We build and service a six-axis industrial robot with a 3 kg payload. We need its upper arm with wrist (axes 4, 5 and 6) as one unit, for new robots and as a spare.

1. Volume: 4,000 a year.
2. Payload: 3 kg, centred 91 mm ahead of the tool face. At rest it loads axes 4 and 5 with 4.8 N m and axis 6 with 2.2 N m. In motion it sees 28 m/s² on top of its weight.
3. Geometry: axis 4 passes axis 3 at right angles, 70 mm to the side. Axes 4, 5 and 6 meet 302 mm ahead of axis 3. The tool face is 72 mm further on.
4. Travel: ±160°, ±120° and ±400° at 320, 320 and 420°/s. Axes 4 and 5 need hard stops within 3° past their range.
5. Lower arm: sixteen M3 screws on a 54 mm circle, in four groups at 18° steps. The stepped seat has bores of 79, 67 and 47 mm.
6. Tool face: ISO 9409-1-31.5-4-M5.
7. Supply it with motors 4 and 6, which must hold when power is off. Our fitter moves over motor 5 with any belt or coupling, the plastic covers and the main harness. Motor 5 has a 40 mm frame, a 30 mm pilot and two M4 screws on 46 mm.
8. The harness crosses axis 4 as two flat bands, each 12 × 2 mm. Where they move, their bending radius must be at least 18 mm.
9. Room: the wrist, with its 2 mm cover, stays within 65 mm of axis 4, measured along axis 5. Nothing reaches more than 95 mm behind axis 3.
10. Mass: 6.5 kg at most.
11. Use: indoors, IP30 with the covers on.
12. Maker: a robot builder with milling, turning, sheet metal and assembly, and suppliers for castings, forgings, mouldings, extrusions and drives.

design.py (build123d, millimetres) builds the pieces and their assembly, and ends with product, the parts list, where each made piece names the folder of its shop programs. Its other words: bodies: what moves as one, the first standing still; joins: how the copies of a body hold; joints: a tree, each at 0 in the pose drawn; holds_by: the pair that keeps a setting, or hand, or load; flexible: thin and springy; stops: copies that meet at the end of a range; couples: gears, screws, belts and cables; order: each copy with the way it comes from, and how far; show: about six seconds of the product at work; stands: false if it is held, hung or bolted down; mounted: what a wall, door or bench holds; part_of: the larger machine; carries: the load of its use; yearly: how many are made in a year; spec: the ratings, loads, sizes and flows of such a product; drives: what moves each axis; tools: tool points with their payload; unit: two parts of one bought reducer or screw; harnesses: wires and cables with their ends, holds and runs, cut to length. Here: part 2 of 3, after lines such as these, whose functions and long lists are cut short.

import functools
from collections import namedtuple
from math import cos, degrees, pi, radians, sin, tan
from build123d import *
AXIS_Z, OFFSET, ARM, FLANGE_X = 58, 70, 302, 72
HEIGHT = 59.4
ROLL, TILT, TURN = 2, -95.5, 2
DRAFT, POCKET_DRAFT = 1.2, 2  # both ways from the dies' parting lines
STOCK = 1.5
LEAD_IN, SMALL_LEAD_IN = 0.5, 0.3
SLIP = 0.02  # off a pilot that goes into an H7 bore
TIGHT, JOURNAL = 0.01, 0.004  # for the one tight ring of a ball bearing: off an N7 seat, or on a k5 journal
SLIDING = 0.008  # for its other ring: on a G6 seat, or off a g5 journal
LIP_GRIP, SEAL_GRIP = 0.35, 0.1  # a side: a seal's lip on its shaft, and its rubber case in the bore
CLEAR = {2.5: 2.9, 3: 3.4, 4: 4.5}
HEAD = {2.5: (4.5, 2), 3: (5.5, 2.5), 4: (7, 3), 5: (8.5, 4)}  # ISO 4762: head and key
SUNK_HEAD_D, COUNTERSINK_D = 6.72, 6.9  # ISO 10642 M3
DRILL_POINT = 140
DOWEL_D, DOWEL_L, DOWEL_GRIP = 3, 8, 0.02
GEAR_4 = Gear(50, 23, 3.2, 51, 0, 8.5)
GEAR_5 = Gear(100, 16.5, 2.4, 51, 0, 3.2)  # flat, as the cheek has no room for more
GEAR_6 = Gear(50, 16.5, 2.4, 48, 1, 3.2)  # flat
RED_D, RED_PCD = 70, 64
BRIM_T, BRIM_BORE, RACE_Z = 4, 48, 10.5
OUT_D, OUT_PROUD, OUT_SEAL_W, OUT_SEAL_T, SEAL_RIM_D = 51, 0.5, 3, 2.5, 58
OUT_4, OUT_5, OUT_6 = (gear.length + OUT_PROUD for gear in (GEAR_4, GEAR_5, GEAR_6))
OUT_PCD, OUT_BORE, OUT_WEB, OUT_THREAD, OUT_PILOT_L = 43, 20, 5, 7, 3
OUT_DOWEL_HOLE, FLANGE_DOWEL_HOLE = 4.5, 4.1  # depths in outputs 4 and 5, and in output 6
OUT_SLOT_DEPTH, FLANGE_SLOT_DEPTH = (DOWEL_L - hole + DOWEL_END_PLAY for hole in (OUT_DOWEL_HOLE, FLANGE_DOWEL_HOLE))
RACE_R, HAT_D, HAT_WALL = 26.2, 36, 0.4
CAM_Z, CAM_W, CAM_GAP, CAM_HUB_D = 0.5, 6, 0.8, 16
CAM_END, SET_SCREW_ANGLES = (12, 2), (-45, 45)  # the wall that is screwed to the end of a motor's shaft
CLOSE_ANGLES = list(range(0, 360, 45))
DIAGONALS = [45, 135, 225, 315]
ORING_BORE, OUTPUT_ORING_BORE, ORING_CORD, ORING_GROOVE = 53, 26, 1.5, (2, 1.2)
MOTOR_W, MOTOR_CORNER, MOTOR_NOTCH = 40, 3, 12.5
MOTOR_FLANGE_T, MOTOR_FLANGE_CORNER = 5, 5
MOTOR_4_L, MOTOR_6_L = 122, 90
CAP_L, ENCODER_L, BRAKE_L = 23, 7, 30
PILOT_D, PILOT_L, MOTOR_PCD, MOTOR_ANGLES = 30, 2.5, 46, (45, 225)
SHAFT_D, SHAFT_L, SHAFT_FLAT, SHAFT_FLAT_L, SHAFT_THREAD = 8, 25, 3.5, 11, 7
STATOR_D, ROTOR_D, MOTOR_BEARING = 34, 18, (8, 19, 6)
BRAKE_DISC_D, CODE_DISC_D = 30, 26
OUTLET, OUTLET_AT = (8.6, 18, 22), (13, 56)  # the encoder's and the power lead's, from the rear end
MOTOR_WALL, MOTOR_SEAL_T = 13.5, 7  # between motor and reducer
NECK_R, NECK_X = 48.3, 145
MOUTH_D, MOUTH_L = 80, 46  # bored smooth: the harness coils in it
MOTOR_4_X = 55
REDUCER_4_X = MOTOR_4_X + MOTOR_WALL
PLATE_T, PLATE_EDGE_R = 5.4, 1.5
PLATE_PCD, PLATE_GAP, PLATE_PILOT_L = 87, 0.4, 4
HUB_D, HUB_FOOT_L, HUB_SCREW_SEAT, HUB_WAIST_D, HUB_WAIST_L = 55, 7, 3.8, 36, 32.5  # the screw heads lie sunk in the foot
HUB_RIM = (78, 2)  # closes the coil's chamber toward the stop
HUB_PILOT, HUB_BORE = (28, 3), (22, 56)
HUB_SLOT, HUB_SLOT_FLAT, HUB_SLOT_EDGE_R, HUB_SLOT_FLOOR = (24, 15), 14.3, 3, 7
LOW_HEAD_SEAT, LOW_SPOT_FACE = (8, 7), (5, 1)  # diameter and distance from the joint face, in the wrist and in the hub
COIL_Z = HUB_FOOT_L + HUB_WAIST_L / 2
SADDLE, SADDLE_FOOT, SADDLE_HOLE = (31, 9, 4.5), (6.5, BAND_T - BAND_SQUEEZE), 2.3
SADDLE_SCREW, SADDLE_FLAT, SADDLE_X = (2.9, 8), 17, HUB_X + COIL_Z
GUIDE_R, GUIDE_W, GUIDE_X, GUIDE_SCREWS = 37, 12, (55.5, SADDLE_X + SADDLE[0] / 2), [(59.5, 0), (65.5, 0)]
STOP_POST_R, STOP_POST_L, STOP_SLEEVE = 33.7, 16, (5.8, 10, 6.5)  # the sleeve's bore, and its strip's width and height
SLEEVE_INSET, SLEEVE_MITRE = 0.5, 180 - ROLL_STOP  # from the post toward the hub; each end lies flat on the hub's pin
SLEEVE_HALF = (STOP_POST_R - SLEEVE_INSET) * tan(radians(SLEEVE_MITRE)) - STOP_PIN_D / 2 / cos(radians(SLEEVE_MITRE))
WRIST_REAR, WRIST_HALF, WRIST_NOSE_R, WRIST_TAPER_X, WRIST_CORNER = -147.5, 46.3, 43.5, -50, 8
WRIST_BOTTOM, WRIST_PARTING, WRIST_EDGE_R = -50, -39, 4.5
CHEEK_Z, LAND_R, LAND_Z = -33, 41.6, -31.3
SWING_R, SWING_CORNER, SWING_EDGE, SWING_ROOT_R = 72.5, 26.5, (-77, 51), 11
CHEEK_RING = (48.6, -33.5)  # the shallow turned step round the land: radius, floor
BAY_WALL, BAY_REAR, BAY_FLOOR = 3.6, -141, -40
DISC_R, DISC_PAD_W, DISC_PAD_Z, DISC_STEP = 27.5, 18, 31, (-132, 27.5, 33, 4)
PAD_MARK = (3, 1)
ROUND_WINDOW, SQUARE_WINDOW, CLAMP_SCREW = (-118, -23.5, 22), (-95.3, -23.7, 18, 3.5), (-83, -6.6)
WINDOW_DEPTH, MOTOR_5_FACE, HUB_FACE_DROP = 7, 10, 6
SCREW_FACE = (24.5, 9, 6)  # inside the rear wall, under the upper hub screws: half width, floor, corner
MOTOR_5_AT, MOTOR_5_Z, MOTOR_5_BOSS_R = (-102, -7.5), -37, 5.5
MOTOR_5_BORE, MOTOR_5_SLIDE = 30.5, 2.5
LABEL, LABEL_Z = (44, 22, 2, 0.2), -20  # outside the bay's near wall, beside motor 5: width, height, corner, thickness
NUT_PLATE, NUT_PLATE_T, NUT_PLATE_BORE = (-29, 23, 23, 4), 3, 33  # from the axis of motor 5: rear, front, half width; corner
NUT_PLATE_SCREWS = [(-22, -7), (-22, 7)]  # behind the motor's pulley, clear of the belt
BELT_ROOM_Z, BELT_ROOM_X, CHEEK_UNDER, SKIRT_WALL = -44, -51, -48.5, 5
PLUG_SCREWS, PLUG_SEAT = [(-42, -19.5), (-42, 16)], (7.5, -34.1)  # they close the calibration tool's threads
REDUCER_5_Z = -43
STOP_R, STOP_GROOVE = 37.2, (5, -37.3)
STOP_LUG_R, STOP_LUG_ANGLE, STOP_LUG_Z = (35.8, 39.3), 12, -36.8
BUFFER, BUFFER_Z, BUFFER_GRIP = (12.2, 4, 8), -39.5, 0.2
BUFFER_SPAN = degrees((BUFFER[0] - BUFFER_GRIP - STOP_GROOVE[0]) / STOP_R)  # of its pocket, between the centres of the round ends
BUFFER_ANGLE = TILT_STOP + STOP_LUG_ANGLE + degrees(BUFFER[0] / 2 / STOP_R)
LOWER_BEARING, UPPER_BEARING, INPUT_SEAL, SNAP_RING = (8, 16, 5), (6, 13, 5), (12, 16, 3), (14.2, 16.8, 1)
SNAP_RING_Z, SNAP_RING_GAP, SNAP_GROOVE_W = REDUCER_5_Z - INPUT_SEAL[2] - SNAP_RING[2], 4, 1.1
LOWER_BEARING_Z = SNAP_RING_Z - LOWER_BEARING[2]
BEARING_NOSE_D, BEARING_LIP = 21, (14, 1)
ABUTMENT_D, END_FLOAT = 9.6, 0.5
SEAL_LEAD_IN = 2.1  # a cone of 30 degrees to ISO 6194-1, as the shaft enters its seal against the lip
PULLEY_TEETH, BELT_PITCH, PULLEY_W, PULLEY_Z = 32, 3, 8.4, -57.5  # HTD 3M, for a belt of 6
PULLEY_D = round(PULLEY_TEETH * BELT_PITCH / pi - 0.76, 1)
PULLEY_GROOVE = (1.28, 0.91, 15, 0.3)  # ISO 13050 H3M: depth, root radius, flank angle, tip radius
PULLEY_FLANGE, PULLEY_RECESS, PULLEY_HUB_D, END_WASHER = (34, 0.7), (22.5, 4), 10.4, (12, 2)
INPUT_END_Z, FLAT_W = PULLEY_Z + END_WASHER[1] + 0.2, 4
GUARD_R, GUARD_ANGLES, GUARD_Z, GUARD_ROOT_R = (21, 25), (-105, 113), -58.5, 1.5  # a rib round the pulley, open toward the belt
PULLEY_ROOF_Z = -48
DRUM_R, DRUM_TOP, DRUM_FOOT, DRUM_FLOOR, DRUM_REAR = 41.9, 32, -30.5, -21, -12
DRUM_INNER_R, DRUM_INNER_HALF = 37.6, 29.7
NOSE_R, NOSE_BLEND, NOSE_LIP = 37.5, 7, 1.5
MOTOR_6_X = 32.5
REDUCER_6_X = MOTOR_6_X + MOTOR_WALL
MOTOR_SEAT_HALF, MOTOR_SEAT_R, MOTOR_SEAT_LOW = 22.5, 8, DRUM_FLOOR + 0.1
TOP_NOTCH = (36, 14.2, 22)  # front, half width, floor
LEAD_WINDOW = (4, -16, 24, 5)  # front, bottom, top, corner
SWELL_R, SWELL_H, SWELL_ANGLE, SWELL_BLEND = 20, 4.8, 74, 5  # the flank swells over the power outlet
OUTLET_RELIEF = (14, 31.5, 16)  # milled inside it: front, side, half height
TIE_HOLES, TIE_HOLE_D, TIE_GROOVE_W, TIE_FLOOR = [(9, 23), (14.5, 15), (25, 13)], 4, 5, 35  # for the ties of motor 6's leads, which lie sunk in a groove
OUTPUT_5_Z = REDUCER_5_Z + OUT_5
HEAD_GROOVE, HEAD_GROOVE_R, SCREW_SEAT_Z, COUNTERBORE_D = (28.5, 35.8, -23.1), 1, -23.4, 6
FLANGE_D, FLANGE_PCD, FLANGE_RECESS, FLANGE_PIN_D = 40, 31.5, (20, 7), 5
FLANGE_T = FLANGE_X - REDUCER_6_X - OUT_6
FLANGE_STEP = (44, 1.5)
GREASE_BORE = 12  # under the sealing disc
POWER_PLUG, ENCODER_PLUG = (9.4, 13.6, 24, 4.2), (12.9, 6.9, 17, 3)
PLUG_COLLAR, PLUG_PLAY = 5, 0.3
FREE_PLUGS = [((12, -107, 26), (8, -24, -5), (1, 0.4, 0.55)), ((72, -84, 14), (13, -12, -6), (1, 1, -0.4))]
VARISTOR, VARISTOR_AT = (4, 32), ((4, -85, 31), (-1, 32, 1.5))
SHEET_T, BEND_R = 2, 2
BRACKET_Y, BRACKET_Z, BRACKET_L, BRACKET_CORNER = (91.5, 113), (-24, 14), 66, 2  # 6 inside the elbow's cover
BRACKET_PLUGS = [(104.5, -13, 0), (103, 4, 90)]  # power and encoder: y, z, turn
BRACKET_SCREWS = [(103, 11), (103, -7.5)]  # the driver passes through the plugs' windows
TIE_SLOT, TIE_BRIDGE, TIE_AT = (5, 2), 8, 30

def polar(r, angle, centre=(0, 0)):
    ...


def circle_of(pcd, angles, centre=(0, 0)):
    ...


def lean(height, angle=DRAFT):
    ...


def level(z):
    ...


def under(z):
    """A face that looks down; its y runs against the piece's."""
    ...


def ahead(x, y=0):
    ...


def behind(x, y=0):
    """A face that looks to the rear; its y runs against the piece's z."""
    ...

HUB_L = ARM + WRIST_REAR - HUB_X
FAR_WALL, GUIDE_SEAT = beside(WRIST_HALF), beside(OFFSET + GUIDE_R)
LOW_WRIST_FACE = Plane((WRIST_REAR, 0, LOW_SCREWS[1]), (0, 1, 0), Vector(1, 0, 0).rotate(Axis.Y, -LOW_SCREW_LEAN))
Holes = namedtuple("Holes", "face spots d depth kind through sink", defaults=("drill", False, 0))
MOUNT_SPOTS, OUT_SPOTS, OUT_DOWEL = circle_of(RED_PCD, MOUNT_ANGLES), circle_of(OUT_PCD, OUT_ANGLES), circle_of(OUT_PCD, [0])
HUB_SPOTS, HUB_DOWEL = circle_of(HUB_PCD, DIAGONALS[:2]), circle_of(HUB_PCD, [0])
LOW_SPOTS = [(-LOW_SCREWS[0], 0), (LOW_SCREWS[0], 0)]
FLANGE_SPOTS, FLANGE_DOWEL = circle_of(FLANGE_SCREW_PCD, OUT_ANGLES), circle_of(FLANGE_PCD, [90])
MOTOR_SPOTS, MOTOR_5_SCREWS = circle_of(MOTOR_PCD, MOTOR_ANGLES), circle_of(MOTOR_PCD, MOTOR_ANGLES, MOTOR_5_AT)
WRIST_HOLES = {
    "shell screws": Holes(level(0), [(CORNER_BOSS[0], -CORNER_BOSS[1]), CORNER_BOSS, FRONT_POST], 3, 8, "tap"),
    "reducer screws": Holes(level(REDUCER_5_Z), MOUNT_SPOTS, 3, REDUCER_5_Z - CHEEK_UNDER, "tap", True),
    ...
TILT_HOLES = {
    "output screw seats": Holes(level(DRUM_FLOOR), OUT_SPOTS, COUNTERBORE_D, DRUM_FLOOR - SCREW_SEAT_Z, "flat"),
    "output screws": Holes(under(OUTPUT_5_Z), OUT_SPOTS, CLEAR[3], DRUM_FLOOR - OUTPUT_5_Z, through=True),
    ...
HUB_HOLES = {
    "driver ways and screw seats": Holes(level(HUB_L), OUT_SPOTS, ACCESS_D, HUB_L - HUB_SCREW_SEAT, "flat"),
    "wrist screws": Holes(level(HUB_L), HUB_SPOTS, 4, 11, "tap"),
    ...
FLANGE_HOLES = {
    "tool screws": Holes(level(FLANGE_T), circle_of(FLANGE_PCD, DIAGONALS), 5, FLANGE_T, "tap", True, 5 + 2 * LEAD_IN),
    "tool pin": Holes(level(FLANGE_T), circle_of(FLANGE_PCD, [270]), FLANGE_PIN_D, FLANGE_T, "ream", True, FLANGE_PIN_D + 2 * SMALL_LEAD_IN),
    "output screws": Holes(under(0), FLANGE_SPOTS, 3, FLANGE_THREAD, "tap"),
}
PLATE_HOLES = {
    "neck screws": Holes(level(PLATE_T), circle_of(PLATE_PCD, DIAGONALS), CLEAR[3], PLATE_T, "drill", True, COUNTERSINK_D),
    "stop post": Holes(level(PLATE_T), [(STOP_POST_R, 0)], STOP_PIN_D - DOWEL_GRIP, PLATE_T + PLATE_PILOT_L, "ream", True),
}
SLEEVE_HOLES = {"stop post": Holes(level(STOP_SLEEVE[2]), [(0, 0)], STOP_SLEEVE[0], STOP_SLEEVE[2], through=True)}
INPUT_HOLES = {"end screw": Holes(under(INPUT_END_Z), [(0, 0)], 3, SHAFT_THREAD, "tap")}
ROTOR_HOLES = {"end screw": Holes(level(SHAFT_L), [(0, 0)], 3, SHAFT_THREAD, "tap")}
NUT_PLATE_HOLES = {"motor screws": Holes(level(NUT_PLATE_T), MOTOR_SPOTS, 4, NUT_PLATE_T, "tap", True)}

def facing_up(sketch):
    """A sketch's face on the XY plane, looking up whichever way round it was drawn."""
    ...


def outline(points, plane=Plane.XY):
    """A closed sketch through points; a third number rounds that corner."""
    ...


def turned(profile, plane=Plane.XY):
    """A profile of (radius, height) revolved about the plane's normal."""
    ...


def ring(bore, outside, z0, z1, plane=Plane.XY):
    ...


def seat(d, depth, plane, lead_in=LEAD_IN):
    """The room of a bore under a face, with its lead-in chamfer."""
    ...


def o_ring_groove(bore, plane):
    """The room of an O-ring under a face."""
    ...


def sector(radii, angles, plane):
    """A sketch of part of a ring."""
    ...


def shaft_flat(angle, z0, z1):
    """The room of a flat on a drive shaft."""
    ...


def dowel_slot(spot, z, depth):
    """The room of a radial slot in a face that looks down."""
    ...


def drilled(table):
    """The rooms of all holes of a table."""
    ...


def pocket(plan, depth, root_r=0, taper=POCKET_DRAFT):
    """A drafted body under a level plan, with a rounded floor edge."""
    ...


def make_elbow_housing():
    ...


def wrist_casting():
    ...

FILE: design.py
def make_wrist_body():
    with BuildPart() as body:
        add(wrist_casting())
        # the rim for the shell, the face for the side cover and the face for the hub
        x, _, y, step_z = DISC_STEP
        extrude(outline([(-ARM, -SWING_R), (0, -SWING_R), (0, SWING_R), (-ARM, SWING_R), (-ARM, y), (x, y), (x, -y), (-ARM, -y)]), amount=step_z, mode=Mode.SUBTRACT)
        nose_z = LOWER_BEARING_Z - BEARING_LIP[1]
        nose_r, roof_r = BEARING_NOSE_D / 2, GUARD_R[0] - 0.5
        add(turned([(0, nose_z), (nose_r, nose_z), (nose_r, PULLEY_ROOF_Z), (roof_r, PULLEY_ROOF_Z), (roof_r, GUARD_Z), (0, GUARD_Z)]), mode=Mode.SUBTRACT)
        add(ring(2 * GUARD_R[1] + 2, 2 * ARM, GUARD_Z, WRIST_BOTTOM), mode=Mode.SUBTRACT)
        split(bisect_by=ahead(WRIST_REAR))
        half, floor, r = SCREW_FACE
        extrude(outline([(BAY_REAR, -half, r), (BAY_REAR + 2 * r + 1, -half, r), (BAY_REAR + 2 * r + 1, half, r), (BAY_REAR, half, r)], level(floor)), amount=DISC_PAD_Z - floor, mode=Mode.SUBTRACT)
        add(seat(HUB_PILOT[0], BAY_REAR - WRIST_REAR + 2 * STOCK, behind(WRIST_REAR)), mode=Mode.SUBTRACT)
        # the seats along axis 5
        add([ring(0, 2 * LAND_R + 1, LAND_Z, LAND_Z + STOCK), seat(RED_D, LAND_Z - REDUCER_5_Z, level(LAND_Z)),
             seat(LOWER_BEARING[1] - TIGHT, REDUCER_5_Z - LOWER_BEARING_Z, level(REDUCER_5_Z)), ring(0, BEARING_LIP[0], nose_z, LOWER_BEARING_Z)], mode=Mode.SUBTRACT)
        add([ring(0, SNAP_RING[1], SNAP_RING_Z, SNAP_RING_Z + SNAP_GROOVE_W), ring(2 * LAND_R, 2 * CHEEK_RING[0], CHEEK_RING[1], LAND_Z)], mode=Mode.SUBTRACT)
        # the groove for the stop lug, with a deeper pocket for a buffer at each end
        end = BUFFER_ANGLE + BUFFER_SPAN / 2
        for start, span, floor in ((-end, 2 * end, STOP_GROOVE[1]), (-end, BUFFER_SPAN, BUFFER_Z), (end - BUFFER_SPAN, BUFFER_SPAN, BUFFER_Z)):
            with BuildSketch(level(floor)):
                with BuildLine(mode=Mode.PRIVATE):
                    path = CenterArc((0, 0), STOP_R, start, span)
                SlotArc(path, STOP_GROOVE[0])
            extrude(amount=LAND_Z - floor, mode=Mode.SUBTRACT)
        # the zero mark of axis 4, across the pad
        with Locations((WRIST_REAR, 0, DISC_PAD_Z)):
            Box(DISC_PAD_W, PAD_MARK[0], 2 * PAD_MARK[1], mode=Mode.SUBTRACT)
        # the seat of motor 5, with the slots in which it slides to tension the belt
        with BuildSketch(level(MOTOR_5_Z)):
            with Locations(MOTOR_5_AT):
                SlotCenterToCenter(MOTOR_PCD, MOTOR_5_FACE, rotation=MOTOR_ANGLES[0])
        extrude(amount=-MOTOR_5_Z, mode=Mode.SUBTRACT)
        with BuildSketch(level(MOTOR_5_Z)):
            with Locations(MOTOR_5_AT):
                SlotCenterToCenter(MOTOR_5_SLIDE, MOTOR_5_BORE)
            with Locations(*MOTOR_5_SCREWS):
                SlotCenterToCenter(MOTOR_5_SLIDE, CLEAR[4])
        extrude(amount=BELT_ROOM_Z - MOTOR_5_Z, mode=Mode.SUBTRACT)
        # the windows of the far wall
        with BuildSketch(Plane.XZ.offset(-WRIST_HALF)):
            with Locations(ROUND_WINDOW[:2]):
                Circle(ROUND_WINDOW[2] / 2)
            with Locations(SQUARE_WINDOW[:2]):
                RectangleRounded(SQUARE_WINDOW[2], SQUARE_WINDOW[2], SQUARE_WINDOW[3])
        extrude(amount=WINDOW_DEPTH, mode=Mode.SUBTRACT)
        add(drilled(WRIST_HOLES), mode=Mode.SUBTRACT)
    return body.part


# ---- Tilt housing
@functools.cache
def tilt_skin():
    front, foot, reach = REDUCER_6_X + NOSE_LIP + 1, DRUM_FOOT - STOCK, NOSE_R + 2 * NOSE_BLEND
    with BuildPart() as skin:
        add(turned([(0, -reach), (DRUM_R + lean(reach), -reach), (DRUM_R - lean(reach), reach), (0, reach)], Plane.XY.rotated((0, 0, 180))))
        drum = skin.part
        nose = ring(0, 2 * NOSE_R, 0, front + NOSE_BLEND, Plane((0, 0, 0), (0, 0, -1), (1, 0, 0)))
        add(nose)
        fillet(new_edges(drum, nose, combined=skin.part), NOSE_BLEND)
        split(bisect_by=Plane.XY)
        mirror(about=Plane.XY)
        extrude(outline([(-reach, foot), (front, foot), (front + lean(foot), 0), (front, DRUM_TOP), (-reach, DRUM_TOP)], Plane.XZ), amount=reach, both=True, mode=Mode.INTERSECT)
        flank, swell = skin.part, Pos(polar(DRUM_R + SWELL_H - SWELL_R, SWELL_ANGLE)) * Rot(Z=-90) * Solid.make_sphere(SWELL_R)
        add(swell)
        fillet(new_edges(flank, swell, combined=skin.part), SWELL_BLEND)
        roof = OUTPUT_5_Z - STOCK
        add(turned([(OUT_BORE / 2 + 1, foot), (HEAD_GROOVE[1] - 1, foot), (HEAD_GROOVE[1] - STOCK, roof, 1.5), (OUT_BORE / 2 + STOCK, roof, 1.5)]), mode=Mode.SUBTRACT)
        (r0, r1), half = STOP_LUG_R, STOP_LUG_ANGLE + degrees(STOCK / STOP_R)
        add(pocket(sector((r0 - STOCK / 2, r1 + STOCK), (-half, half), level(foot + 1)), foot + 1 - STOP_LUG_Z + STOCK))
    return skin.part


@functools.cache
def tilt_room():
    """The bed of motor 6, open on top and to the rear."""
    with BuildSketch() as plan:
        Circle(DRUM_INNER_R)
        add(outline([(-DRUM_R, -DRUM_INNER_HALF), (MOTOR_6_X - 1, -DRUM_INNER_HALF), (MOTOR_6_X - 1, DRUM_INNER_HALF), (-DRUM_R, DRUM_INNER_HALF)]), mode=Mode.INTERSECT)
        with Locations((DRUM_REAR, 0)):
            Rectangle(DRUM_R, 3 * DRUM_R, align=(Align.MAX, Align.CENTER))
        fillet([v for v in plan.vertices() if v.X > 0], 4)
        fillet([v for v in plan.vertices() if abs(v.Y) < DRUM_R and v.X < 0], 1.5)
    front, half, floor = TOP_NOTCH
    with BuildPart() as room:
        add(pocket(level(DRUM_TOP) * facing_up(plan), DRUM_TOP - DRUM_FLOOR, 1.5, DRAFT))
        add(pocket(outline([(0, -half), (front, -half), (front, half), (0, half)], level(DRUM_TOP)), DRUM_TOP - floor, 1.5))
    return room.part


def make_tilt_housing():
    inner, outer, roof = HEAD_GROOVE
    pilot_r = (OUT_BORE - SLIP) / 2
    with BuildPart() as housing:
        add(tilt_skin())
        add(tilt_room(), mode=Mode.SUBTRACT)
        # the foot: the stop lug, a pilot and a face for output 5, a groove over its screw heads, the seat of the input shaft's upper bearing
        split(bisect_by=level(DRUM_FOOT))
        extrude(sector(STOP_LUG_R, (-STOP_LUG_ANGLE, STOP_LUG_ANGLE), level(STOP_LUG_Z)), amount=DRUM_FOOT - STOP_LUG_Z)
        add(turned([(pilot_r - LEAD_IN, DRUM_FOOT), (outer, DRUM_FOOT), (outer, roof, HEAD_GROOVE_R), (inner, roof, HEAD_GROOVE_R),
                    (inner, OUTPUT_5_Z), (pilot_r, OUTPUT_5_Z), (pilot_r, DRUM_FOOT + LEAD_IN)]), mode=Mode.SUBTRACT)
        add([seat(UPPER_BEARING[1] + SLIDING, UPPER_BEARING[2] + END_FLOAT, under(DRUM_FOOT)), o_ring_groove(OUTPUT_ORING_BORE, under(OUTPUT_5_Z))], mode=Mode.SUBTRACT)
        # the seats along axis 6
        split(bisect_by=ahead(REDUCER_6_X + NOSE_LIP), keep=Keep.BOTTOM)
        add([seat(RED_D, NOSE_LIP, ahead(REDUCER_6_X + NOSE_LIP), SMALL_LEAD_IN), seat(PILOT_D, MOTOR_WALL, ahead(REDUCER_6_X))], mode=Mode.SUBTRACT)
        half, r, low = MOTOR_SEAT_HALF, MOTOR_SEAT_R, MOTOR_SEAT_LOW
        extrude(outline([(-half, low, r), (half, low, r), (half, DRUM_TOP + r), (-half, DRUM_TOP + r)], ahead(MOTOR_6_X)), amount=-MOTOR_6_X, mode=Mode.SUBTRACT)
        # the window beside the motor's lead outlets, the relief for the power outlet, and the groove for the ties
        front, side, half = OUTLET_RELIEF
        extrude(outline([(0, -half), (side, -half, r), (side, half, r), (0, half)], ahead(front)), amount=-DRUM_R, mode=Mode.SUBTRACT)
        front, bottom, top, r = LEAD_WINDOW
        extrude(outline([(-DRUM_R, bottom), (front, bottom, r), (front, top, r), (-DRUM_R, top)], Plane.XZ.offset(-MOTOR_SEAT_HALF)), amount=-DRUM_R, mode=Mode.SUBTRACT)
        ties = TILT_HOLES["tie holes"]
        with BuildSketch(ties.face):
            for a, b in zip(ties.spots, ties.spots[1:]):
                SlotCenterPoint((Vector(a) + Vector(b)) / 2, b, TIE_GROOVE_W)
        extrude(amount=DRUM_R + SWELL_H - TIE_FLOOR, mode=Mode.SUBTRACT)
        add([dowel_slot(OUT_DOWEL[0], OUTPUT_5_Z, OUT_SLOT_DEPTH), *drilled(TILT_HOLES)], mode=Mode.SUBTRACT)
    return housing.part


# ---- Turned pieces: each profile is (radius, height), in the order in which the lathe cuts it
def end_plate_profiles():
    """Outside and inside, both from the rear end to the front face."""
    pilot, bore, rear, c = (MOUTH_D - SLIP) / 2, HUB_D / 2 + PLATE_GAP, -PLATE_PILOT_L, LEAD_IN
    return ([(pilot - c, rear), (pilot, rear + c), (pilot, 0), (NECK_R - 0.3, 0), (NECK_R, 0.3), (NECK_R, PLATE_T, PLATE_EDGE_R)],
            [(bore + c, rear), (bore, rear + c), (bore, PLATE_T)])


def make_end_plate():
    outside, inside = end_plate_profiles()
    with BuildPart() as plate:
        add(turned(outside + inside[::-1]))
        add(drilled(PLATE_HOLES), mode=Mode.SUBTRACT)
    return plate.part


def hub_profiles():
    """Foot, waist and head, from the reducer to the wrist, and the bore, from the wrist end inward."""
    c, pilot, r, waist, rim = LEAD_IN, (OUT_BORE - SLIP) / 2, HUB_D / 2, HUB_WAIST_D / 2, HUB_RIM[0] / 2
    nose, end, neck = (HUB_PILOT[0] - SLIP) / 2, HUB_L + HUB_PILOT[1], HUB_FOOT_L + HUB_WAIST_L
    bore, floor = HUB_BORE[0] / 2, end - HUB_BORE[1]
    return ([(pilot - c, -OUT_PILOT_L), (pilot, c - OUT_PILOT_L), (pilot, 0), (r - c, 0), (r, c), (r, HUB_FOOT_L)],
            [(waist, HUB_FOOT_L), (waist, neck)],
            [(rim, neck), (rim, neck + HUB_RIM[1]), (r, neck + HUB_RIM[1]), (r, HUB_L - c), (r - c, HUB_L), (nose, HUB_L), (nose, end - c), (nose - c, end)],
            [(bore + 1, end), (bore, end - 1), (bore, floor), (0, floor - lean(bore, 90 - DRILL_POINT / 2))])


def make_output_hub():
    """From reducer 4 to the wrist, and the spool of the harness, which enters by the round-edged slot and leaves through the bore."""
    foot, waist, head, bore = hub_profiles()
    with BuildPart() as hub:
        add(turned([(0, foot[0][1]), *foot, *waist, *head, *bore]))
        with Locations((HUB_SLOT_FLAT + HUB_D / 2, 0, COIL_Z), (-SADDLE_FLAT - HUB_D / 2, 0, COIL_Z)):
            Box(HUB_D, HUB_D, HUB_WAIST_L, mode=Mode.SUBTRACT)
        with BuildSketch(ahead(HUB_SLOT_FLOOR)):
            with Locations((0, COIL_Z)):
                SlotOverall(*HUB_SLOT, rotation=90)
        extrude(amount=HUB_WAIST_D / 2, mode=Mode.SUBTRACT)
        fillet(hub.faces().filter_by(Plane.YZ).sort_by(Axis.X)[-1].inner_wires()[0].edges(), HUB_SLOT_EDGE_R)
        add([o_ring_groove(OUTPUT_ORING_BORE, under(0)), dowel_slot(OUT_DOWEL[0], 0, OUT_SLOT_DEPTH), *drilled(HUB_HOLES)], mode=Mode.SUBTRACT)
    return hub.part


def input_shaft_profile():
    """From the upper journal down to the pulley's end, in the wrist's heights."""
    upper, shaft, collar, c = (UPPER_BEARING[0] + JOURNAL) / 2, (SHAFT_D - SLIDING) / 2, INPUT_SEAL[0] / 2, SMALL_LEAD_IN
    top, cam = DRUM_FOOT + UPPER_BEARING[2], REDUCER_5_Z + CAM_Z
    return [(upper - c, top), (upper, top - c), (upper, DRUM_FOOT), (shaft - c, DRUM_FOOT), (shaft, DRUM_FOOT - c), (shaft, cam), (collar, cam),
            (collar, SNAP_RING_Z + SEAL_LEAD_IN), (ABUTMENT_D / 2, SNAP_RING_Z), (shaft, SNAP_RING_Z), (shaft, INPUT_END_Z + c), (shaft - c, INPUT_END_Z)]


def make_input_shaft():
    """Carries the pulley of axis 5 on a flat, and the wave generator on two."""
    profile, screws = input_shaft_profile(), REDUCER_5_Z + GEAR_5.set_screw_z
    with BuildPart() as shaft:
        add(turned([(0, profile[0][1]), *profile, (0, INPUT_END_Z)]))
        add([shaft_flat(angle, screws - FLAT_W / 2, screws + FLAT_W / 2) for angle in SET_SCREW_ANGLES], mode=Mode.SUBTRACT)
        add([shaft_flat(SET_SCREW_ANGLES[0], INPUT_END_Z, INPUT_END_Z + FLAT_W), *drilled(INPUT_HOLES)], mode=Mode.SUBTRACT)
    return shaft.part


def flange_profiles():
    """Tool side, recess and reducer side, each from its end face inward."""
    spigot, step, pilot, recess, c = (FLANGE_D - SLIP) / 2, FLANGE_STEP[0] / 2, (OUT_BORE - SLIP) / 2, FLANGE_RECESS[0] / 2, 0.4
    return ([(spigot - c, FLANGE_T), (spigot, FLANGE_T - c), (spigot, FLANGE_STEP[1]), (step - c, FLANGE_STEP[1]), (step, FLANGE_STEP[1] - c), (step, 0)],
            [(recess + c, FLANGE_T), (recess, FLANGE_T - c), (recess, FLANGE_T - FLANGE_RECESS[1])],
            [(pilot - c, -OUT_PILOT_L), (pilot, c - OUT_PILOT_L), (pilot, 0)])


def make_tool_flange():
    front, recess, rear = flange_profiles()
    with BuildPart() as flange:
        add(turned([*front, *rear[::-1], (GREASE_BORE / 2, rear[0][1]), (GREASE_BORE / 2, recess[-1][1]), *recess[::-1]]))
        add([dowel_slot(FLANGE_DOWEL[0], 0, FLANGE_SLOT_DEPTH), *drilled(FLANGE_HOLES)], mode=Mode.SUBTRACT)
    return flange.part


# ---- Sheet, moulded and cut pieces
def bracket_windows():
    """Middle and size of each plug's window."""
    return [(y, -z, *[size + PLUG_PLAY for size in (plug[1::-1] if turn else plug[:2])]) for (y, z, turn), plug in zip(BRACKET_PLUGS, (POWER_PLUG, ENCODER_PLUG))]


def bracket_tie_slots():
    return [(side * TIE_BRIDGE / 2 - z, TIE_AT) for _, z, _ in BRACKET_PLUGS for side in (-1, 1)]


def make_connector_bracket():
    """A channel beside motor 4: one leg is screwed on, the other holds the plugs toward the robot's harness, and the leads are tied to the web.
    x runs along the housing's y, y against its z, and z to the rear."""
    (x0, x1), (z0, z1), outer, t = BRACKET_Y, BRACKET_Z, BEND_R + SHEET_T, SHEET_T
    with BuildPart() as bracket:
        extrude(outline([(x1, 0), (x0, 0, outer), (x0, BRACKET_L, outer), (x1, BRACKET_L), (x1, BRACKET_L - t), (x0 + t, BRACKET_L - t, BEND_R), (x0 + t, t, BEND_R), (x1, t)],
                        Plane.XZ.offset(z0)), amount=z1 - z0)
        fillet([e for e in bracket.edges() if abs(e.length - t) < 0.01], BRACKET_CORNER)
        with BuildSketch():
            with Locations(*BRACKET_SCREWS):
                Circle(CLEAR[3] / 2)
        extrude(amount=t, mode=Mode.SUBTRACT)
        with BuildSketch(level(BRACKET_L - t)):
            for x, y, width, height in bracket_windows():
                with Locations((x, y)):
                    Rectangle(width, height)
        extrude(amount=t, mode=Mode.SUBTRACT)
        with BuildSketch(ahead(x0)):
            with Locations(*bracket_tie_slots()):
                Rectangle(*TIE_SLOT, rotation=90)
        extrude(amount=t, mode=Mode.SUBTRACT)
    return bracket.part


def make_cable_guide():
    """Reaches from the cross wall over reducer 4 into the neck, and carries the saddle for the coil's fixed end."""
    rear, front = GUIDE_X
    with BuildPart() as guide:
        with BuildSketch():
            with Locations((rear, 0)):
                RectangleRounded(front - rear, GUIDE_W, BRACKET_CORNER, align=(Align.MIN, Align.CENTER))
            with Locations(*GUIDE_SCREWS, (SADDLE_X, 0)):
                Circle(CLEAR[3] / 2, mode=Mode.SUBTRACT)
        extrude(amount=SHEET_T)
    return guide.part

def make_cable_saddle():
    """Two round-edged wings, each over one band of the harness; the foot between them limits the squeeze."""
    (length, width, thickness), (foot_d, foot_h) = SADDLE, SADDLE_FOOT
    with BuildPart() as saddle:
        with BuildSketch(ahead(0)):
            with Locations((0, foot_h + thickness / 2)):
                SlotOverall(width, thickness)
        extrude(amount=length / 2, both=True)
        add(turned([(0, 0), (foot_d / 2, 0), (foot_d / 2 + lean(foot_h + 1), foot_h + 1), (0, foot_h + 1)]))
        Hole(SADDLE_HOLE / 2)
    return saddle.part


def make_nut_plate():
    """Under the bay's floor: the threads for motor 5, whose screws go in from above. It slides with the motor when the belt is tensioned."""
    rear, front, half, r = NUT_PLATE
    with BuildPart() as plate:
        with BuildSketch():
            add(outline([(rear, -half, r), (front, -half, r), (front, half, r), (rear, half, r)]))
            Circle(NUT_PLATE_BORE / 2, mode=Mode.SUBTRACT)
            with Locations(*NUT_PLATE_SCREWS):
                SlotCenterToCenter(MOTOR_5_SLIDE, CLEAR[3], mode=Mode.SUBTRACT)
        extrude(amount=NUT_PLATE_T)
        add(drilled(NUT_PLATE_HOLES), mode=Mode.SUBTRACT)
    return plate.part


def make_stop_buffer():
    """Polyurethane, 64 Shore D."""
    with BuildPart() as buffer:
        with BuildSketch():
            SlotOverall(*BUFFER[:2])
        extrude(amount=BUFFER[2])
    return buffer.part


def make_stop_sleeve():
    """Polyurethane, 64 Shore D; the neck's bore keeps it from turning."""
    _, width, height = STOP_SLEEVE
    side = [(x - SLEEVE_INSET, SLEEVE_HALF + x * tan(radians(SLEEVE_MITRE))) for x in (width / 2, -width / 2)]
    with BuildPart() as sleeve:
        extrude(outline([*side, *[(x, -y) for x, y in reversed(side)]]), amount=height)
        add(drilled(SLEEVE_HOLES), mode=Mode.SUBTRACT)
    return sleeve.part


# ---- Bought: the toothed pulley
def make_pulley():
    """With two flanges and a flat in its bore; counterbored, so that the belt runs close to the lower bearing."""
    (recess_d, web), (depth, root_r, flank, tip_r), (flange_d, flange_t) = PULLEY_RECESS, PULLEY_GROOVE, PULLEY_FLANGE
    hub_top, apex = LOWER_BEARING_Z - PULLEY_Z, (PULLEY_D / 2 - depth + root_r - root_r / sin(radians(flank)), 0)
    with BuildPart() as pulley:
        with BuildSketch():
            Circle(PULLEY_D / 2)
            with PolarLocations(0, PULLEY_TEETH):
                add(outline([(*apex, root_r), polar(1.5 * BELT_PITCH, -flank, apex), polar(1.5 * BELT_PITCH, flank, apex)]), mode=Mode.SUBTRACT)
            fillet([v for v in vertices() if Vector(v).length > PULLEY_D / 2 - 0.01], tip_r)
        extrude(amount=PULLEY_W)
        add([ring(0, flange_d, z, z + flange_t) for z in (0, PULLEY_W - flange_t)])
        add(turned([(0, PULLEY_W), (recess_d / 2, PULLEY_W), (recess_d / 2, web), (PULLEY_HUB_D / 2, web), (PULLEY_HUB_D / 2, hub_top), (0, hub_top)]), mode=Mode.SUBTRACT)
        add([ring(0, END_WASHER[0] + 0.4, 0, END_WASHER[1]), seat(SHAFT_D, hub_top, level(hub_top), SMALL_LEAD_IN) - shaft_flat(SET_SCREW_ANGLES[0], 0, hub_top)], mode=Mode.SUBTRACT)
    return pulley.part


def race(gear, side):
    """The vee of the crossed rollers, in the outer ring (1) or the inner (-1)."""
    r = RACE_R + side * (RACE_R - OUT_D / 2)
    half = gear.roller - abs(r - RACE_R)
    return [(r, RACE_Z - half), (RACE_R + side * gear.roller, RACE_Z), (r, RACE_Z + half)]


def seal_z(gear):
    return gear.length + gear.rim - OUT_SEAL_T - 0.5


def mesh_z(gear):
    """From where to where the teeth mesh."""
    top = gear.length + OUT_PROUD - OUT_WEB - CAM_GAP
    return top - CAM_W, top


def case_ring(profile, closing_hole):
    with BuildPart() as part:
        add(turned(profile))
        with Locations(*MOUNT_SPOTS):
            Hole(CLEAR[3] / 2)
        with Locations(*circle_of(RED_PCD, CLOSE_ANGLES)):
            Hole(closing_hole / 2)
    return part.part


def case_rim(z0, z1):
    r, c = (RED_D - SLIP) / 2, 0.3
    return [(r - c, z0), (r, z0 + c), (r, z1 - c), (r - c, z1)]


def make_flexspline(gear):
    """A hat: its brim is the rear layer of the case, and a thin diaphragm leads to the toothed sleeve."""
    r, brim, top = HAT_D / 2, BRIM_BORE / 2, mesh_z(gear)[1]
    with BuildPart() as hat:
        add(case_ring([(r - HAT_WALL, CAM_Z), (brim, CAM_Z), (brim, 0), *case_rim(0, BRIM_T), (brim, BRIM_T), (brim, CAM_Z + HAT_WALL), (r, CAM_Z + HAT_WALL), (r, top), (r - HAT_WALL, top)], 2.5))
        add(o_ring_groove(ORING_BORE, under(0)), mode=Mode.SUBTRACT)
    return hat.part


def make_rear_race(gear):
    vee = race(gear, 1)
    return case_ring([(vee[0][0], BRIM_T), *case_rim(BRIM_T, RACE_Z), vee[1], vee[0]], CLEAR[2.5])


def make_front_race(gear):
    vee, r, top = race(gear, 1), gear.land / 2 + OUT_SEAL_W, gear.length + gear.rim
    rim = [(SEAL_RIM_D / 2, gear.length), (SEAL_RIM_D / 2 - 0.3, top)] if gear.rim else []
    return case_ring([*case_rim(RACE_Z, gear.length), *rim, (r, top), (r, seal_z(gear)), (vee[2][0], seal_z(gear)), vee[2], vee[1]], CLEAR[2.5])


def make_rollers(gear):
    r = gear.roller - 0.02
    return turned([(RACE_R - r, RACE_Z), (RACE_R, RACE_Z - r), (RACE_R + r, RACE_Z), (RACE_R, RACE_Z + r)])


def make_lip_seal(bore, outside, width):
    """Stands on z = 0, with its open side down."""
    r0, r1, skin = bore / 2, outside / 2 + SEAL_GRIP, min(width / 3, (outside - bore) / 7, 1.2)
    return turned([(r1, 0), (r1, width - 0.3), (r1 - 0.3, width), (r0 + 0.4, width), (r0 - LIP_GRIP, width / 3), (r0 - LIP_GRIP, 0.3), (r0 + skin, 0.3), (r0 + skin + 0.3, width - skin), (r1 - skin, width - skin), (r1 - skin, 0)])


def make_output_seal(gear):
    return make_lip_seal(gear.land, gear.land + 2 * OUT_SEAL_W, OUT_SEAL_T)


def output_holes(gear):
    face = gear.length + OUT_PROUD
    if gear == GEAR_6:
        return {"screws": Holes(under(face - OUT_WEB), FLANGE_SPOTS, CLEAR[3], OUT_WEB, "drill", True, COUNTERSINK_D), "dowel": Holes(level(face), FLANGE_DOWEL, DOWEL_D, FLANGE_DOWEL_HOLE)}
    return {"screws": Holes(level(face), OUT_SPOTS, 3, OUT_THREAD, "tap"), "dowel": Holes(level(face), OUT_DOWEL, DOWEL_D, OUT_DOWEL_HOLE)}


def make_output_ring(gear):
    """The inner ring of the crossed roller bearing; its bore is the circular spline."""
    face, rear, r, land, bore, teeth = gear.length + OUT_PROUD, BRIM_T + 0.5, OUT_D / 2, gear.land / 2, OUT_BORE / 2, HAT_D / 2 + 0.1
    step = [(r, seal_z(gear) - 0.5), (land, seal_z(gear) - 0.5)] if land < r else []
    with BuildPart() as part:
        add(turned([(teeth + 1, rear), (r, rear), *race(gear, -1), *step, (land, face - 0.3), (land - 0.3, face), (bore + LEAD_IN, face), (bore, face - LEAD_IN),
                    (bore, face - OUT_WEB), (teeth, face - OUT_WEB), (teeth, mesh_z(gear)[0])]))
        add(drilled(output_holes(gear)), mode=Mode.SUBTRACT)
    return part.part


def cam_holes(gear):
    return {f"set screw at {angle}": Holes(Plane(Rot(Z=angle) * ahead(CAM_HUB_D / 2).location), [(0, gear.set_screw_z)], 3, CAM_HUB_D / 2 - SHAFT_FLAT, "tap", True) for angle in SET_SCREW_ANGLES}


def make_wave_generator(gear, on_motor):
    """The oval cam with its thin ball bearing, on a hub with two set screws. On a motor its bore is blind: the shaft's end sets its depth. Drawn round."""
    r, (z0, z1), end, (end_d, end_t) = HAT_D / 2 - HAT_WALL - 0.05, mesh_z(gear), SHAFT_L - MOTOR_WALL, CAM_END
    balls = [(r - 4.5, 0), (r - 4.5, 1), (r - 1.2, 1), (r - 1.2, 0)]
    wall = [(end_d / 2, z1), (end_d / 2, end + end_t), (CLEAR[3] / 2, end + end_t), (CLEAR[3] / 2, end), (SHAFT_D / 2, end)] if on_motor else [(SHAFT_D / 2, z1)]
    with BuildPart() as cam:
        add(turned([(SHAFT_D / 2, CAM_Z + SMALL_LEAD_IN), (SHAFT_D / 2 + SMALL_LEAD_IN, CAM_Z), (CAM_HUB_D / 2, CAM_Z), (CAM_HUB_D / 2, z0),
                    *[(x, z0 + z) for x, z in balls], (r, z0), (r, z1), *[(x, z1 - z) for x, z in balls[::-1]], *wall]))
        add(drilled(cam_holes(gear)), mode=Mode.SUBTRACT)
    return cam.part


# ---- Bought: the parts of a servo motor, each with its front face on z = 0
def motor_block(z0, z1, notched=True):
    with BuildPart() as block:
        with BuildSketch(level(z0)):
            RectangleRounded(MOTOR_W, MOTOR_W, MOTOR_CORNER if notched else MOTOR_FLANGE_CORNER)
            if notched:
                with Locations(*[(side * MOTOR_W / 2, side * MOTOR_W / 2) for side in (-1, 1)]):
                    RectangleRounded(MOTOR_W - 2 * MOTOR_NOTCH, MOTOR_W - 2 * MOTOR_NOTCH, MOTOR_CORNER, mode=Mode.SUBTRACT)
        extrude(amount=z1 - z0)
    return block.part


def frame_length(length):
    return length - CAP_L - ENCODER_L - BRAKE_L


def make_motor_frame(length):
    _, outside, width = MOTOR_BEARING
    with BuildPart() as frame:
        add([motor_block(-frame_length(length), -MOTOR_FLANGE_T), motor_block(-MOTOR_FLANGE_T, 0, False), ring(0, PILOT_D - SLIP, 0, PILOT_L)])
        chamfer(frame.edges().group_by(Axis.Z)[-1] + frame.edges().group_by(Axis.Z)[0], 0.3)
        add([ring(0, STATOR_D, -length, -width), ring(0, outside, -width, 0), ring(0, outside - 3, 0, PILOT_L)], mode=Mode.SUBTRACT)
        with Locations(*MOTOR_SPOTS):
            Hole(CLEAR[4] / 2)
    return frame.part


def make_motor_stator(length):
    """The laminated pack with its winding heads."""
    z0, z1, bore, r = 1 - frame_length(length), -MOTOR_BEARING[2], ROTOR_D / 2 + 0.4, STATOR_D / 2
    return turned([(bore + 1, z0), (r - 1, z0), (r - 1, z0 + 3), (r, z0 + 3), (r, z1 - 3), (r - 1, z1 - 3), (r - 1, z1), (bore + 1, z1), (bore + 1, z1 - 3), (bore, z1 - 3), (bore, z0 + 3), (bore + 1, z0 + 3)])


def make_motor_rotor(length):
    """Shaft with two flats and a tapped end, magnets, brake disc and code disc."""
    rear = -frame_length(length)
    with BuildPart() as rotor:
        add([ring(0, SHAFT_D, rear - BRAKE_L - ENCODER_L - 2, SHAFT_L), ring(0, SHAFT_D + 2, rear, -MOTOR_BEARING[2]), ring(0, ROTOR_D, rear + 4, -MOTOR_BEARING[2] - 3),
             ring(0, BRAKE_DISC_D, rear - BRAKE_L + 3, rear - BRAKE_L + 6), ring(0, CODE_DISC_D, rear - BRAKE_L - ENCODER_L - 3, rear - BRAKE_L - ENCODER_L - 2)])
        chamfer(rotor.edges().group_by(Axis.Z)[-1], LEAD_IN)
        add([*[shaft_flat(angle, SHAFT_L - SHAFT_FLAT_L, SHAFT_L) for angle in SET_SCREW_ANGLES], *drilled(ROTOR_HOLES)], mode=Mode.SUBTRACT)
    return rotor.part


def make_motor_brake():
    """Rear shield with the coil of the spring brake, round the room for its disc."""
    _, outside, width = MOTOR_BEARING
    with BuildPart() as brake:
        add(motor_block(-BRAKE_L, 0))
        add([ring(0, outside, -width, 0), ring(0, outside - 3, -BRAKE_L, 0), ring(0, BRAKE_DISC_D + 2, -BRAKE_L, 6.2 - BRAKE_L)], mode=Mode.SUBTRACT)
    return brake.part


def make_motor_encoder():
    """The insulating base, with the reading board on a drum over the code disc."""
    with BuildPart() as encoder:
        add([motor_block(-ENCODER_L, 0), ring(0, STATOR_D - 2, -ENCODER_L - 8, -ENCODER_L)])
        add([ring(0, SHAFT_D + 2, -ENCODER_L, 0), ring(0, CODE_DISC_D + 2, -ENCODER_L - 5, -ENCODER_L)], mode=Mode.SUBTRACT)
    return encoder.part


def make_motor_cap():
    with BuildPart() as cap:
        add(motor_block(-CAP_L, 0))
        fillet(cap.edges().group_by(Axis.Z)[0], 1.5)
        add(ring(0, STATOR_D, 2 - CAP_L, 0), mode=Mode.SUBTRACT)
    return cap.part


def make_lead_outlet():
    """Moulded over the lead, on the motor's side, with a scallop for each of its two screws."""
    with BuildPart() as outlet:
        Box(*OUTLET, align=(Align.MIN, Align.CENTER, Align.CENTER))
        fillet([e for e in outlet.edges() if e.center().X > 0], 2)
        with BuildSketch(ahead(OUTLET[0])):
            with GridLocations(OUTLET[1] - 3, 0, 2, 1):
                Circle(2.5)
        extrude(amount=-2.5, mode=Mode.SUBTRACT)
    return outlet.part


def make_plug(size, panel):
    """A crimp housing; the wires leave at z = 0. For a panel it has a collar and barbs, else a wider rear block and a latch."""
    width, height, length, pitch = size
    with BuildPart() as plug:
        with BuildSketch():
            RectangleRounded(width, height, 0.5)
        extrude(amount=length)
        if panel:
            with Locations((0, 0, PLUG_COLLAR - 0.75)):
                Box(width + 3, height, 1.5)
            barb, z = width / 2 + 0.7, PLUG_COLLAR + SHEET_T
            extrude(outline([(-barb, z), (barb, z), (width / 2, z + 4), (-width / 2, z + 4)], Plane.XZ), amount=height / 4, both=True)
        else:
            with Locations((0, 0, length / 4)):
                Box(width + 1.5, height - 2, length / 2)
            with Locations((0, height / 2, 0.45 * length)):
                Box(pitch, 2, 0.7 * length)
        with BuildSketch(level(length)):
            with GridLocations(pitch, pitch, int(width / pitch), int(height / pitch)):
                Rectangle(pitch - 0.6, pitch - 0.6)
        extrude(amount=-length / 3, mode=Mode.SUBTRACT)
    return plug.part


def make_varistor():
    """It takes the brake coil's surge, and hangs in a shrunk sleeve that is pinched shut."""
    r, length = VARISTOR[0] / 2, VARISTOR[1]
    return turned([(0, 0), (0.7 * r, 0), (0.8 * r, 0.4 * length), (r, 0.5 * length), (0.7 * r, 0.6 * length), (r, 0.75 * length), (0.2 * r, length), (0, length)])


# ---- Bought: standard parts
def with_socket(profile, key, top, depth):
    with BuildPart() as screw:
        add(turned(profile))
        with BuildSketch(level(top)):
            RegularPolygon(key / 2, 6, major_radius=False)
        extrude(amount=-depth, mode=Mode.SUBTRACT)
    return screw.part


def shank(d, length):
    return [(0, -length), (0.38 * d, -length), (d / 2, 0.12 * d - length)]


def make_cap_screw(d, length):
    head, key = HEAD[d]
    return with_socket([*shank(d, length), (d / 2, 0), (head / 2, 0), (head / 2, 0.9 * d), (0.45 * head, d), (0, d)], key, d, 0.55 * d)


def make_sunk_screw(length):
    return with_socket([*shank(3, length), (1.5, 1.5 - SUNK_HEAD_D / 2), (SUNK_HEAD_D / 2, 0), (0, 0)], 2, 0, 1.3)


def make_set_screw(length):
    return with_socket([*shank(3, length), (1.5, 0), (0, 0)], 1.5, 0, 1.6)


def make_tapping_screw(d, length):
    return with_socket([*shank(d, length), (d / 2, 0), (0.96 * d, 0), (0.96 * d, 0.8 * d, 0.4 * d), (0, 0.8 * d)], 2, 0.8 * d, 1.3)


def make_dowel(length, d=DOWEL_D):
    r, c = d / 2, 0.3
    return turned([(0, 0), (r - c, 0), (r, c), (r, length - c), (r - c, length), (0, length)])


def make_end_washer():
    (d, t), hole, sink = END_WASHER, CLEAR[3] / 2, COUNTERSINK_D / 2
    return turned([(sink, 0), (d / 2, 0), (d / 2, t), (hole, t), (hole, sink - hole)])


def make_snap_ring():
    bore, outside, t = SNAP_RING
    with BuildPart() as snap_ring:
        add(ring(bore, outside, 0, t))
        Box(outside, SNAP_RING_GAP, 2 * t, align=(Align.MIN, Align.CENTER, Align.CENTER), mode=Mode.SUBTRACT)
    return snap_ring.part


def make_o_ring(bore):
    return Torus((bore + ORING_CORD) / 2, ORING_CORD / 2)


def make_warning_label():
    """Self-adhesive; its back lies on z = 0."""
    width, height, corner, thickness = LABEL
    with BuildPart() as label:
        with BuildSketch():
            RectangleRounded(width, height, corner)
        extrude(amount=thickness)
    return label.part


def make_bearing_ring(size, outer):
    bore, outside, width = size
    between = bore + 0.32 * (outside - bore)
    r0, r1, c = (between / 2 + 0.02, outside / 2, 0.3) if outer else (bore / 2, between / 2, 0.2)
    if outer:
        return turned([(r0, 0.3), (r1 - 1.5, 0.3), (r1 - 1.5, 0), (r1 - c, 0), (r1, c), (r1, width - c), (r1 - c, width), (r1 - 1.5, width), (r1 - 1.5, width - 0.3), (r0, width - 0.3)])
    return turned([(r0, c), (r0 + c, 0), (r1, 0), (r1, width), (r0 + c, width), (r0, width - c)])


# ---- Where the links and the drives stand
ELBOW = Pos(0, 0, HEIGHT)
WRIST = Pos(ARM, OFFSET, HEIGHT) * Rot(X=ROLL)
DRUM = WRIST * Rot(Z=TILT)
DRIVE_4 = ELBOW * ahead(REDUCER_4_X, OFFSET).location
DRIVE_5 = WRIST * Pos(Z=REDUCER_5_Z)
DRIVE_6 = DRUM * ahead(REDUCER_6_X).location
OUTPUT_4, OUTPUT_5, OUTPUT_6 = DRIVE_4 * Rot(Z=ROLL), DRIVE_5 * Rot(Z=TILT), DRIVE_6 * Rot(Z=TURN)
ROTOR_4, MOTOR_6 = DRIVE_4 * Pos(Z=-MOTOR_WALL), DRIVE_6 * Pos(Z=-MOTOR_WALL)
MOTOR_4 = ROTOR_4 * Rot(Z=-90)
HUB, FLANGE = OUTPUT_4 * Pos(Z=OUT_4), OUTPUT_6 * Pos(Z=OUT_6)
PLATE = ELBOW * ahead(NECK_X, OFFSET).location
BRACKET = ELBOW * behind(MOTOR_4_X).location
GUIDE, NUTS = ELBOW * GUIDE_SEAT.location, WRIST * Pos(*MOTOR_5_AT, BELT_ROOM_Z - NUT_PLATE_T)
SADDLES = [GUIDE * Pos(X=SADDLE_X) * Rot(X=180), HUB * Pos(-SADDLE_FLAT, 0, COIL_Z) * Rot(Y=-90)]
LOW_SEAT = WRIST * LOW_WRIST_FACE.location
LABEL_SEAT = WRIST * Plane((MOTOR_5_AT[0], lean(LABEL_Z - WRIST_PARTING) - WRIST_HALF, LABEL_Z), (1, 0, 0), (0, -1, tan(radians(DRAFT)))).location  # flat on the drafted wall
PLUGS_4 = [BRACKET * Pos(y, -z, BRACKET_L - SHEET_T - PLUG_COLLAR) * Rot(Z=turn) for y, z, turn in BRACKET_PLUGS]
PLUGS_6 = [DRUM * Plane(at, z_dir=way, x_dir=Vector(up).cross(Vector(way))).location for at, way, up in FREE_PLUGS]
VARISTOR_6 = DRUM * Plane(VARISTOR_AT[0], z_dir=VARISTOR_AT[1]).location
SUNK = (SUNK_HEAD_D - COUNTERSINK_D) / 2


def outlets(motor, length):
    return [motor * Pos(MOTOR_W / 2, 0, at - length) for at in OUTLET_AT]


def on_spots(place, spots, z):
    return [place * Pos(x, y, z) for x, y in spots]


def set_screw_places(drive, gear):
    return [drive * Rot(Z=angle) * Pos(SHAFT_FLAT + 4, 0, gear.set_screw_z) * Rot(Y=90) for angle in SET_SCREW_ANGLES]


if __name__ == "__main__":
    brake, encoder, cap, outlet = make_motor_brake(), make_motor_encoder(), make_motor_cap(), make_lead_outlet()
    motor_bearing, motor_seal = ring(*MOTOR_BEARING[:2], -MOTOR_BEARING[2], 0), make_lip_seal(SHAFT_D, PILOT_D, MOTOR_SEAL_T)
    o_ring, output_o_ring, dowel = make_o_ring(ORING_BORE), make_o_ring(OUTPUT_ORING_BORE), make_dowel(DOWEL_L)
    saddle, saddle_screw, buffer = make_cable_saddle(), make_tapping_screw(*SADDLE_SCREW), make_stop_buffer()
    long_case_screw, case_screw = make_cap_screw(2.5, 22), make_cap_screw(2.5, 16)
    m3x5, m3x8, m3x10, m3x22, m3x30 = (make_cap_screw(3, length) for length in (5, 8, 10, 22, 30))
    m4x12, m4x16, set_m3x4 = make_cap_screw(4, 12), make_cap_screw(4, 16), make_set_screw(4)
    sunk_m3x8, sunk_m3x10, sunk_m3x12 = (make_sunk_screw(length) for length in (8, 10, 12))
    drives, gears, case_spots, flip = (DRIVE_4, DRIVE_5, DRIVE_6), (GEAR_4, GEAR_5, GEAR_6), circle_of(RED_PCD, CLOSE_ANGLES), Rot(X=180)
    rear_4, rear_6 = MOTOR_4 * Pos(Z=-frame_length(MOTOR_4_L)), MOTOR_6 * Pos(Z=-frame_length(MOTOR_6_L))

    assembly = Compound(children=[
        ELBOW * make_elbow_housing(),  # Elbow housing-1
        PLATE * make_end_plate(),  # End plate-1
        HUB * make_output_hub(),  # Output hub-1
        WRIST * make_wrist_body(),  # Wrist body-1
        WRIST * make_input_shaft(),  # Input shaft-1
        WRIST * Pos(Z=PULLEY_Z) * make_pulley(),  # Pulley-1
        DRUM * make_tilt_housing(),  # Tilt housing-1
        FLANGE * make_tool_flange(),  # Tool flange-1
        BRACKET * make_connector_bracket(),  # Connector bracket-1
        GUIDE * make_cable_guide(),  # Cable guide-1
        *[place * saddle for place in SADDLES],  # Cable saddle
        NUTS * make_nut_plate(),  # Nut plate-1
        *[WRIST * Rot(Z=side * BUFFER_ANGLE) * Pos(STOP_R, 0, BUFFER_Z) * Rot(Z=90) * buffer for side in (-1, 1)],  # Stop buffer
        PLATE * Pos(STOP_POST_R, 0, -PLATE_PILOT_L - STOP_SLEEVE[2]) * make_stop_sleeve(),  # Stop sleeve-1
        MOTOR_4 * make_motor_frame(MOTOR_4_L),  # Motor 4 frame-1
        MOTOR_4 * make_motor_stator(MOTOR_4_L),  # Motor 4 stator-1
        ROTOR_4 * make_motor_rotor(MOTOR_4_L),  # Motor 4 rotor-1
        *[place * motor_bearing for place in (MOTOR_4, rear_4)],  # Motor 4 bearing
        rear_4 * brake,  # Motor 4 brake-1
        rear_4 * Pos(Z=-BRAKE_L) * encoder,  # Motor 4 encoder-1
        rear_4 * Pos(Z=-BRAKE_L - ENCODER_L) * cap,  # Motor 4 cap-1
        *[place * outlet for place in outlets(MOTOR_4, MOTOR_4_L)],  # Motor 4 outlet
        MOTOR_6 * make_motor_frame(MOTOR_6_L),  # Motor 6 frame-1
        MOTOR_6 * make_motor_stator(MOTOR_6_L),  # Motor 6 stator-1
        MOTOR_6 * make_motor_rotor(MOTOR_6_L),  # Motor 6 rotor-1
        *[place * motor_bearing for place in (MOTOR_6, rear_6)],  # Motor 6 bearing
        rear_6 * brake,  # Motor 6 brake-1
        rear_6 * Pos(Z=-BRAKE_L) * encoder,  # Motor 6 encoder-1
        rear_6 * Pos(Z=-BRAKE_L - ENCODER_L) * cap,  # Motor 6 cap-1
        *[place * outlet for place in outlets(MOTOR_6, MOTOR_6_L)],  # Motor 6 outlet
        DRIVE_4 * make_flexspline(GEAR_4),  # Flexspline-1
        DRIVE_4 * make_rear_race(GEAR_4),  # Rear race-1
        DRIVE_4 * make_front_race(GEAR_4),  # Front race-1
        DRIVE_4 * make_rollers(GEAR_4),  # Crossed rollers-1
        DRIVE_4 * Pos(Z=seal_z(GEAR_4)) * make_output_seal(GEAR_4),  # Output seal-1
        *[spot * long_case_screw for spot in on_spots(DRIVE_4, case_spots, GEAR_4.length)],  # Case screw
        OUTPUT_4 * make_output_ring(GEAR_4),  # Output ring-1
        DRIVE_4 * make_wave_generator(GEAR_4, True),  # Wave generator-1
        DRIVE_5 * make_flexspline(GEAR_5),  # Reducer 5 flexspline-1
        DRIVE_5 * make_rear_race(GEAR_5),  # Reducer 5 rear race-1
        DRIVE_5 * make_front_race(GEAR_5),  # Reducer 5 front race-1
        DRIVE_5 * make_rollers(GEAR_5),  # Reducer 5 crossed rollers-1
        DRIVE_5 * Pos(Z=seal_z(GEAR_5)) * make_output_seal(GEAR_5),  # Reducer 5 output seal-1
        *[spot * case_screw for spot in on_spots(DRIVE_5, case_spots, GEAR_5.length)],  # Reducer 5 case screw
        OUTPUT_5 * make_output_ring(GEAR_5),  # Reducer 5 output ring-1
        DRIVE_5 * make_wave_generator(GEAR_5, False),  # Reducer 5 wave generator-1
        DRIVE_6 * make_flexspline(GEAR_6),  # Reducer 6 flexspline-1
        DRIVE_6 * make_rear_race(GEAR_6),  # Reducer 6 rear race-1
        DRIVE_6 * make_front_race(GEAR_6),  # Reducer 6 front race-1
        DRIVE_6 * make_rollers(GEAR_6),  # Reducer 6 crossed rollers-1
        DRIVE_6 * Pos(Z=seal_z(GEAR_6)) * make_output_seal(GEAR_6),  # Reducer 6 output seal-1
        *[spot * case_screw for spot in on_spots(DRIVE_6, case_spots, GEAR_6.length)],  # Reducer 6 case screw
        OUTPUT_6 * make_output_ring(GEAR_6),  # Reducer 6 output ring-1
        DRIVE_6 * make_wave_generator(GEAR_6, True),  # Reducer 6 wave generator-1
        *[place * Pos(Z=ORING_GROOVE[1] / 2) * o_ring for place in drives],  # O-ring
        *[place * Pos(Z=ORING_GROOVE[1] / 2) * output_o_ring for place in (HUB, DRUM * Pos(Z=OUTPUT_5_Z))],  # Output O-ring
        *[place * Pos(Z=PILOT_L + MOTOR_SEAL_T) * flip * motor_seal for place in (MOTOR_4, MOTOR_6)],  # Motor shaft seal
        DRIVE_5 * flip * make_lip_seal(*INPUT_SEAL),  # Input shaft seal-1
        WRIST * Pos(Z=LOWER_BEARING_Z) * make_bearing_ring(LOWER_BEARING, True),  # Lower bearing outer-1
        WRIST * Pos(Z=LOWER_BEARING_Z) * make_bearing_ring(LOWER_BEARING, False),  # Lower bearing inner-1
        WRIST * Pos(Z=SNAP_RING_Z) * make_snap_ring(),  # Snap ring-1
        DRUM * Pos(Z=DRUM_FOOT) * make_bearing_ring(UPPER_BEARING, True),  # Upper bearing outer-1
        DRUM * Pos(Z=DRUM_FOOT) * make_bearing_ring(UPPER_BEARING, False),  # Upper bearing inner-1
        *[spot * set_m3x4 for drive, gear in zip(drives, gears) for spot in set_screw_places(drive, gear)],  # Cam set screw
        *[place * Pos(Z=SHAFT_L + CAM_END[1]) * m3x8 for place in (ROTOR_4, MOTOR_6)],  # Cam end screw
        WRIST * Pos(Z=PULLEY_Z) * make_end_washer(),  # Pulley washer-1
        WRIST * Pos(Z=PULLEY_Z - SUNK) * flip * sunk_m3x8,  # Pulley screw-1
        *[spot * m3x30 for spot in on_spots(DRIVE_4, MOUNT_SPOTS, GEAR_4.length)],  # Long reducer screw
        *[spot * m3x22 for drive, gear in zip(drives[1:], gears[1:]) for spot in on_spots(drive, MOUNT_SPOTS, gear.length)],  # Reducer screw
        *[spot * flip * m4x12 for place in (MOTOR_4, MOTOR_6) for spot in on_spots(place, MOTOR_SPOTS, -MOTOR_FLANGE_T)],  # Motor screw
        *[spot * m3x10 for spot in on_spots(HUB, OUT_SPOTS, HUB_SCREW_SEAT)],  # Hub screw
        *[spot * m4x16 for spot in on_spots(HUB, HUB_SPOTS, HUB_L + BAY_REAR - WRIST_REAR) + on_spots(LOW_SEAT, LOW_SPOTS, LOW_HEAD_SEAT[1])],  # Wrist screw
        *[spot * m3x8 for spot in on_spots(DRUM, OUT_SPOTS, SCREW_SEAT_Z)],  # Tilt screw
        *[spot * m3x8 for spot in on_spots(BRACKET, BRACKET_SCREWS, SHEET_T) + on_spots(GUIDE, GUIDE_SCREWS, SHEET_T)],  # Bracket screw
        *[spot * flip * m3x8 for spot in on_spots(NUTS, NUT_PLATE_SCREWS, 0)],  # Nut plate screw
        *[place * Pos(Z=-SHEET_T) * flip * saddle_screw for place in SADDLES],  # Saddle screw
        *[spot * m3x5 for spot in on_spots(WRIST, PLUG_SCREWS, PLUG_SEAT[1])],  # Blanking screw
        *[spot * sunk_m3x12 for spot in on_spots(PLATE, circle_of(PLATE_PCD, DIAGONALS), PLATE_T + SUNK)],  # End plate screw
        *[spot * flip * sunk_m3x10 for spot in on_spots(FLANGE, FLANGE_SPOTS, -OUT_WEB - SUNK)],  # Flange screw
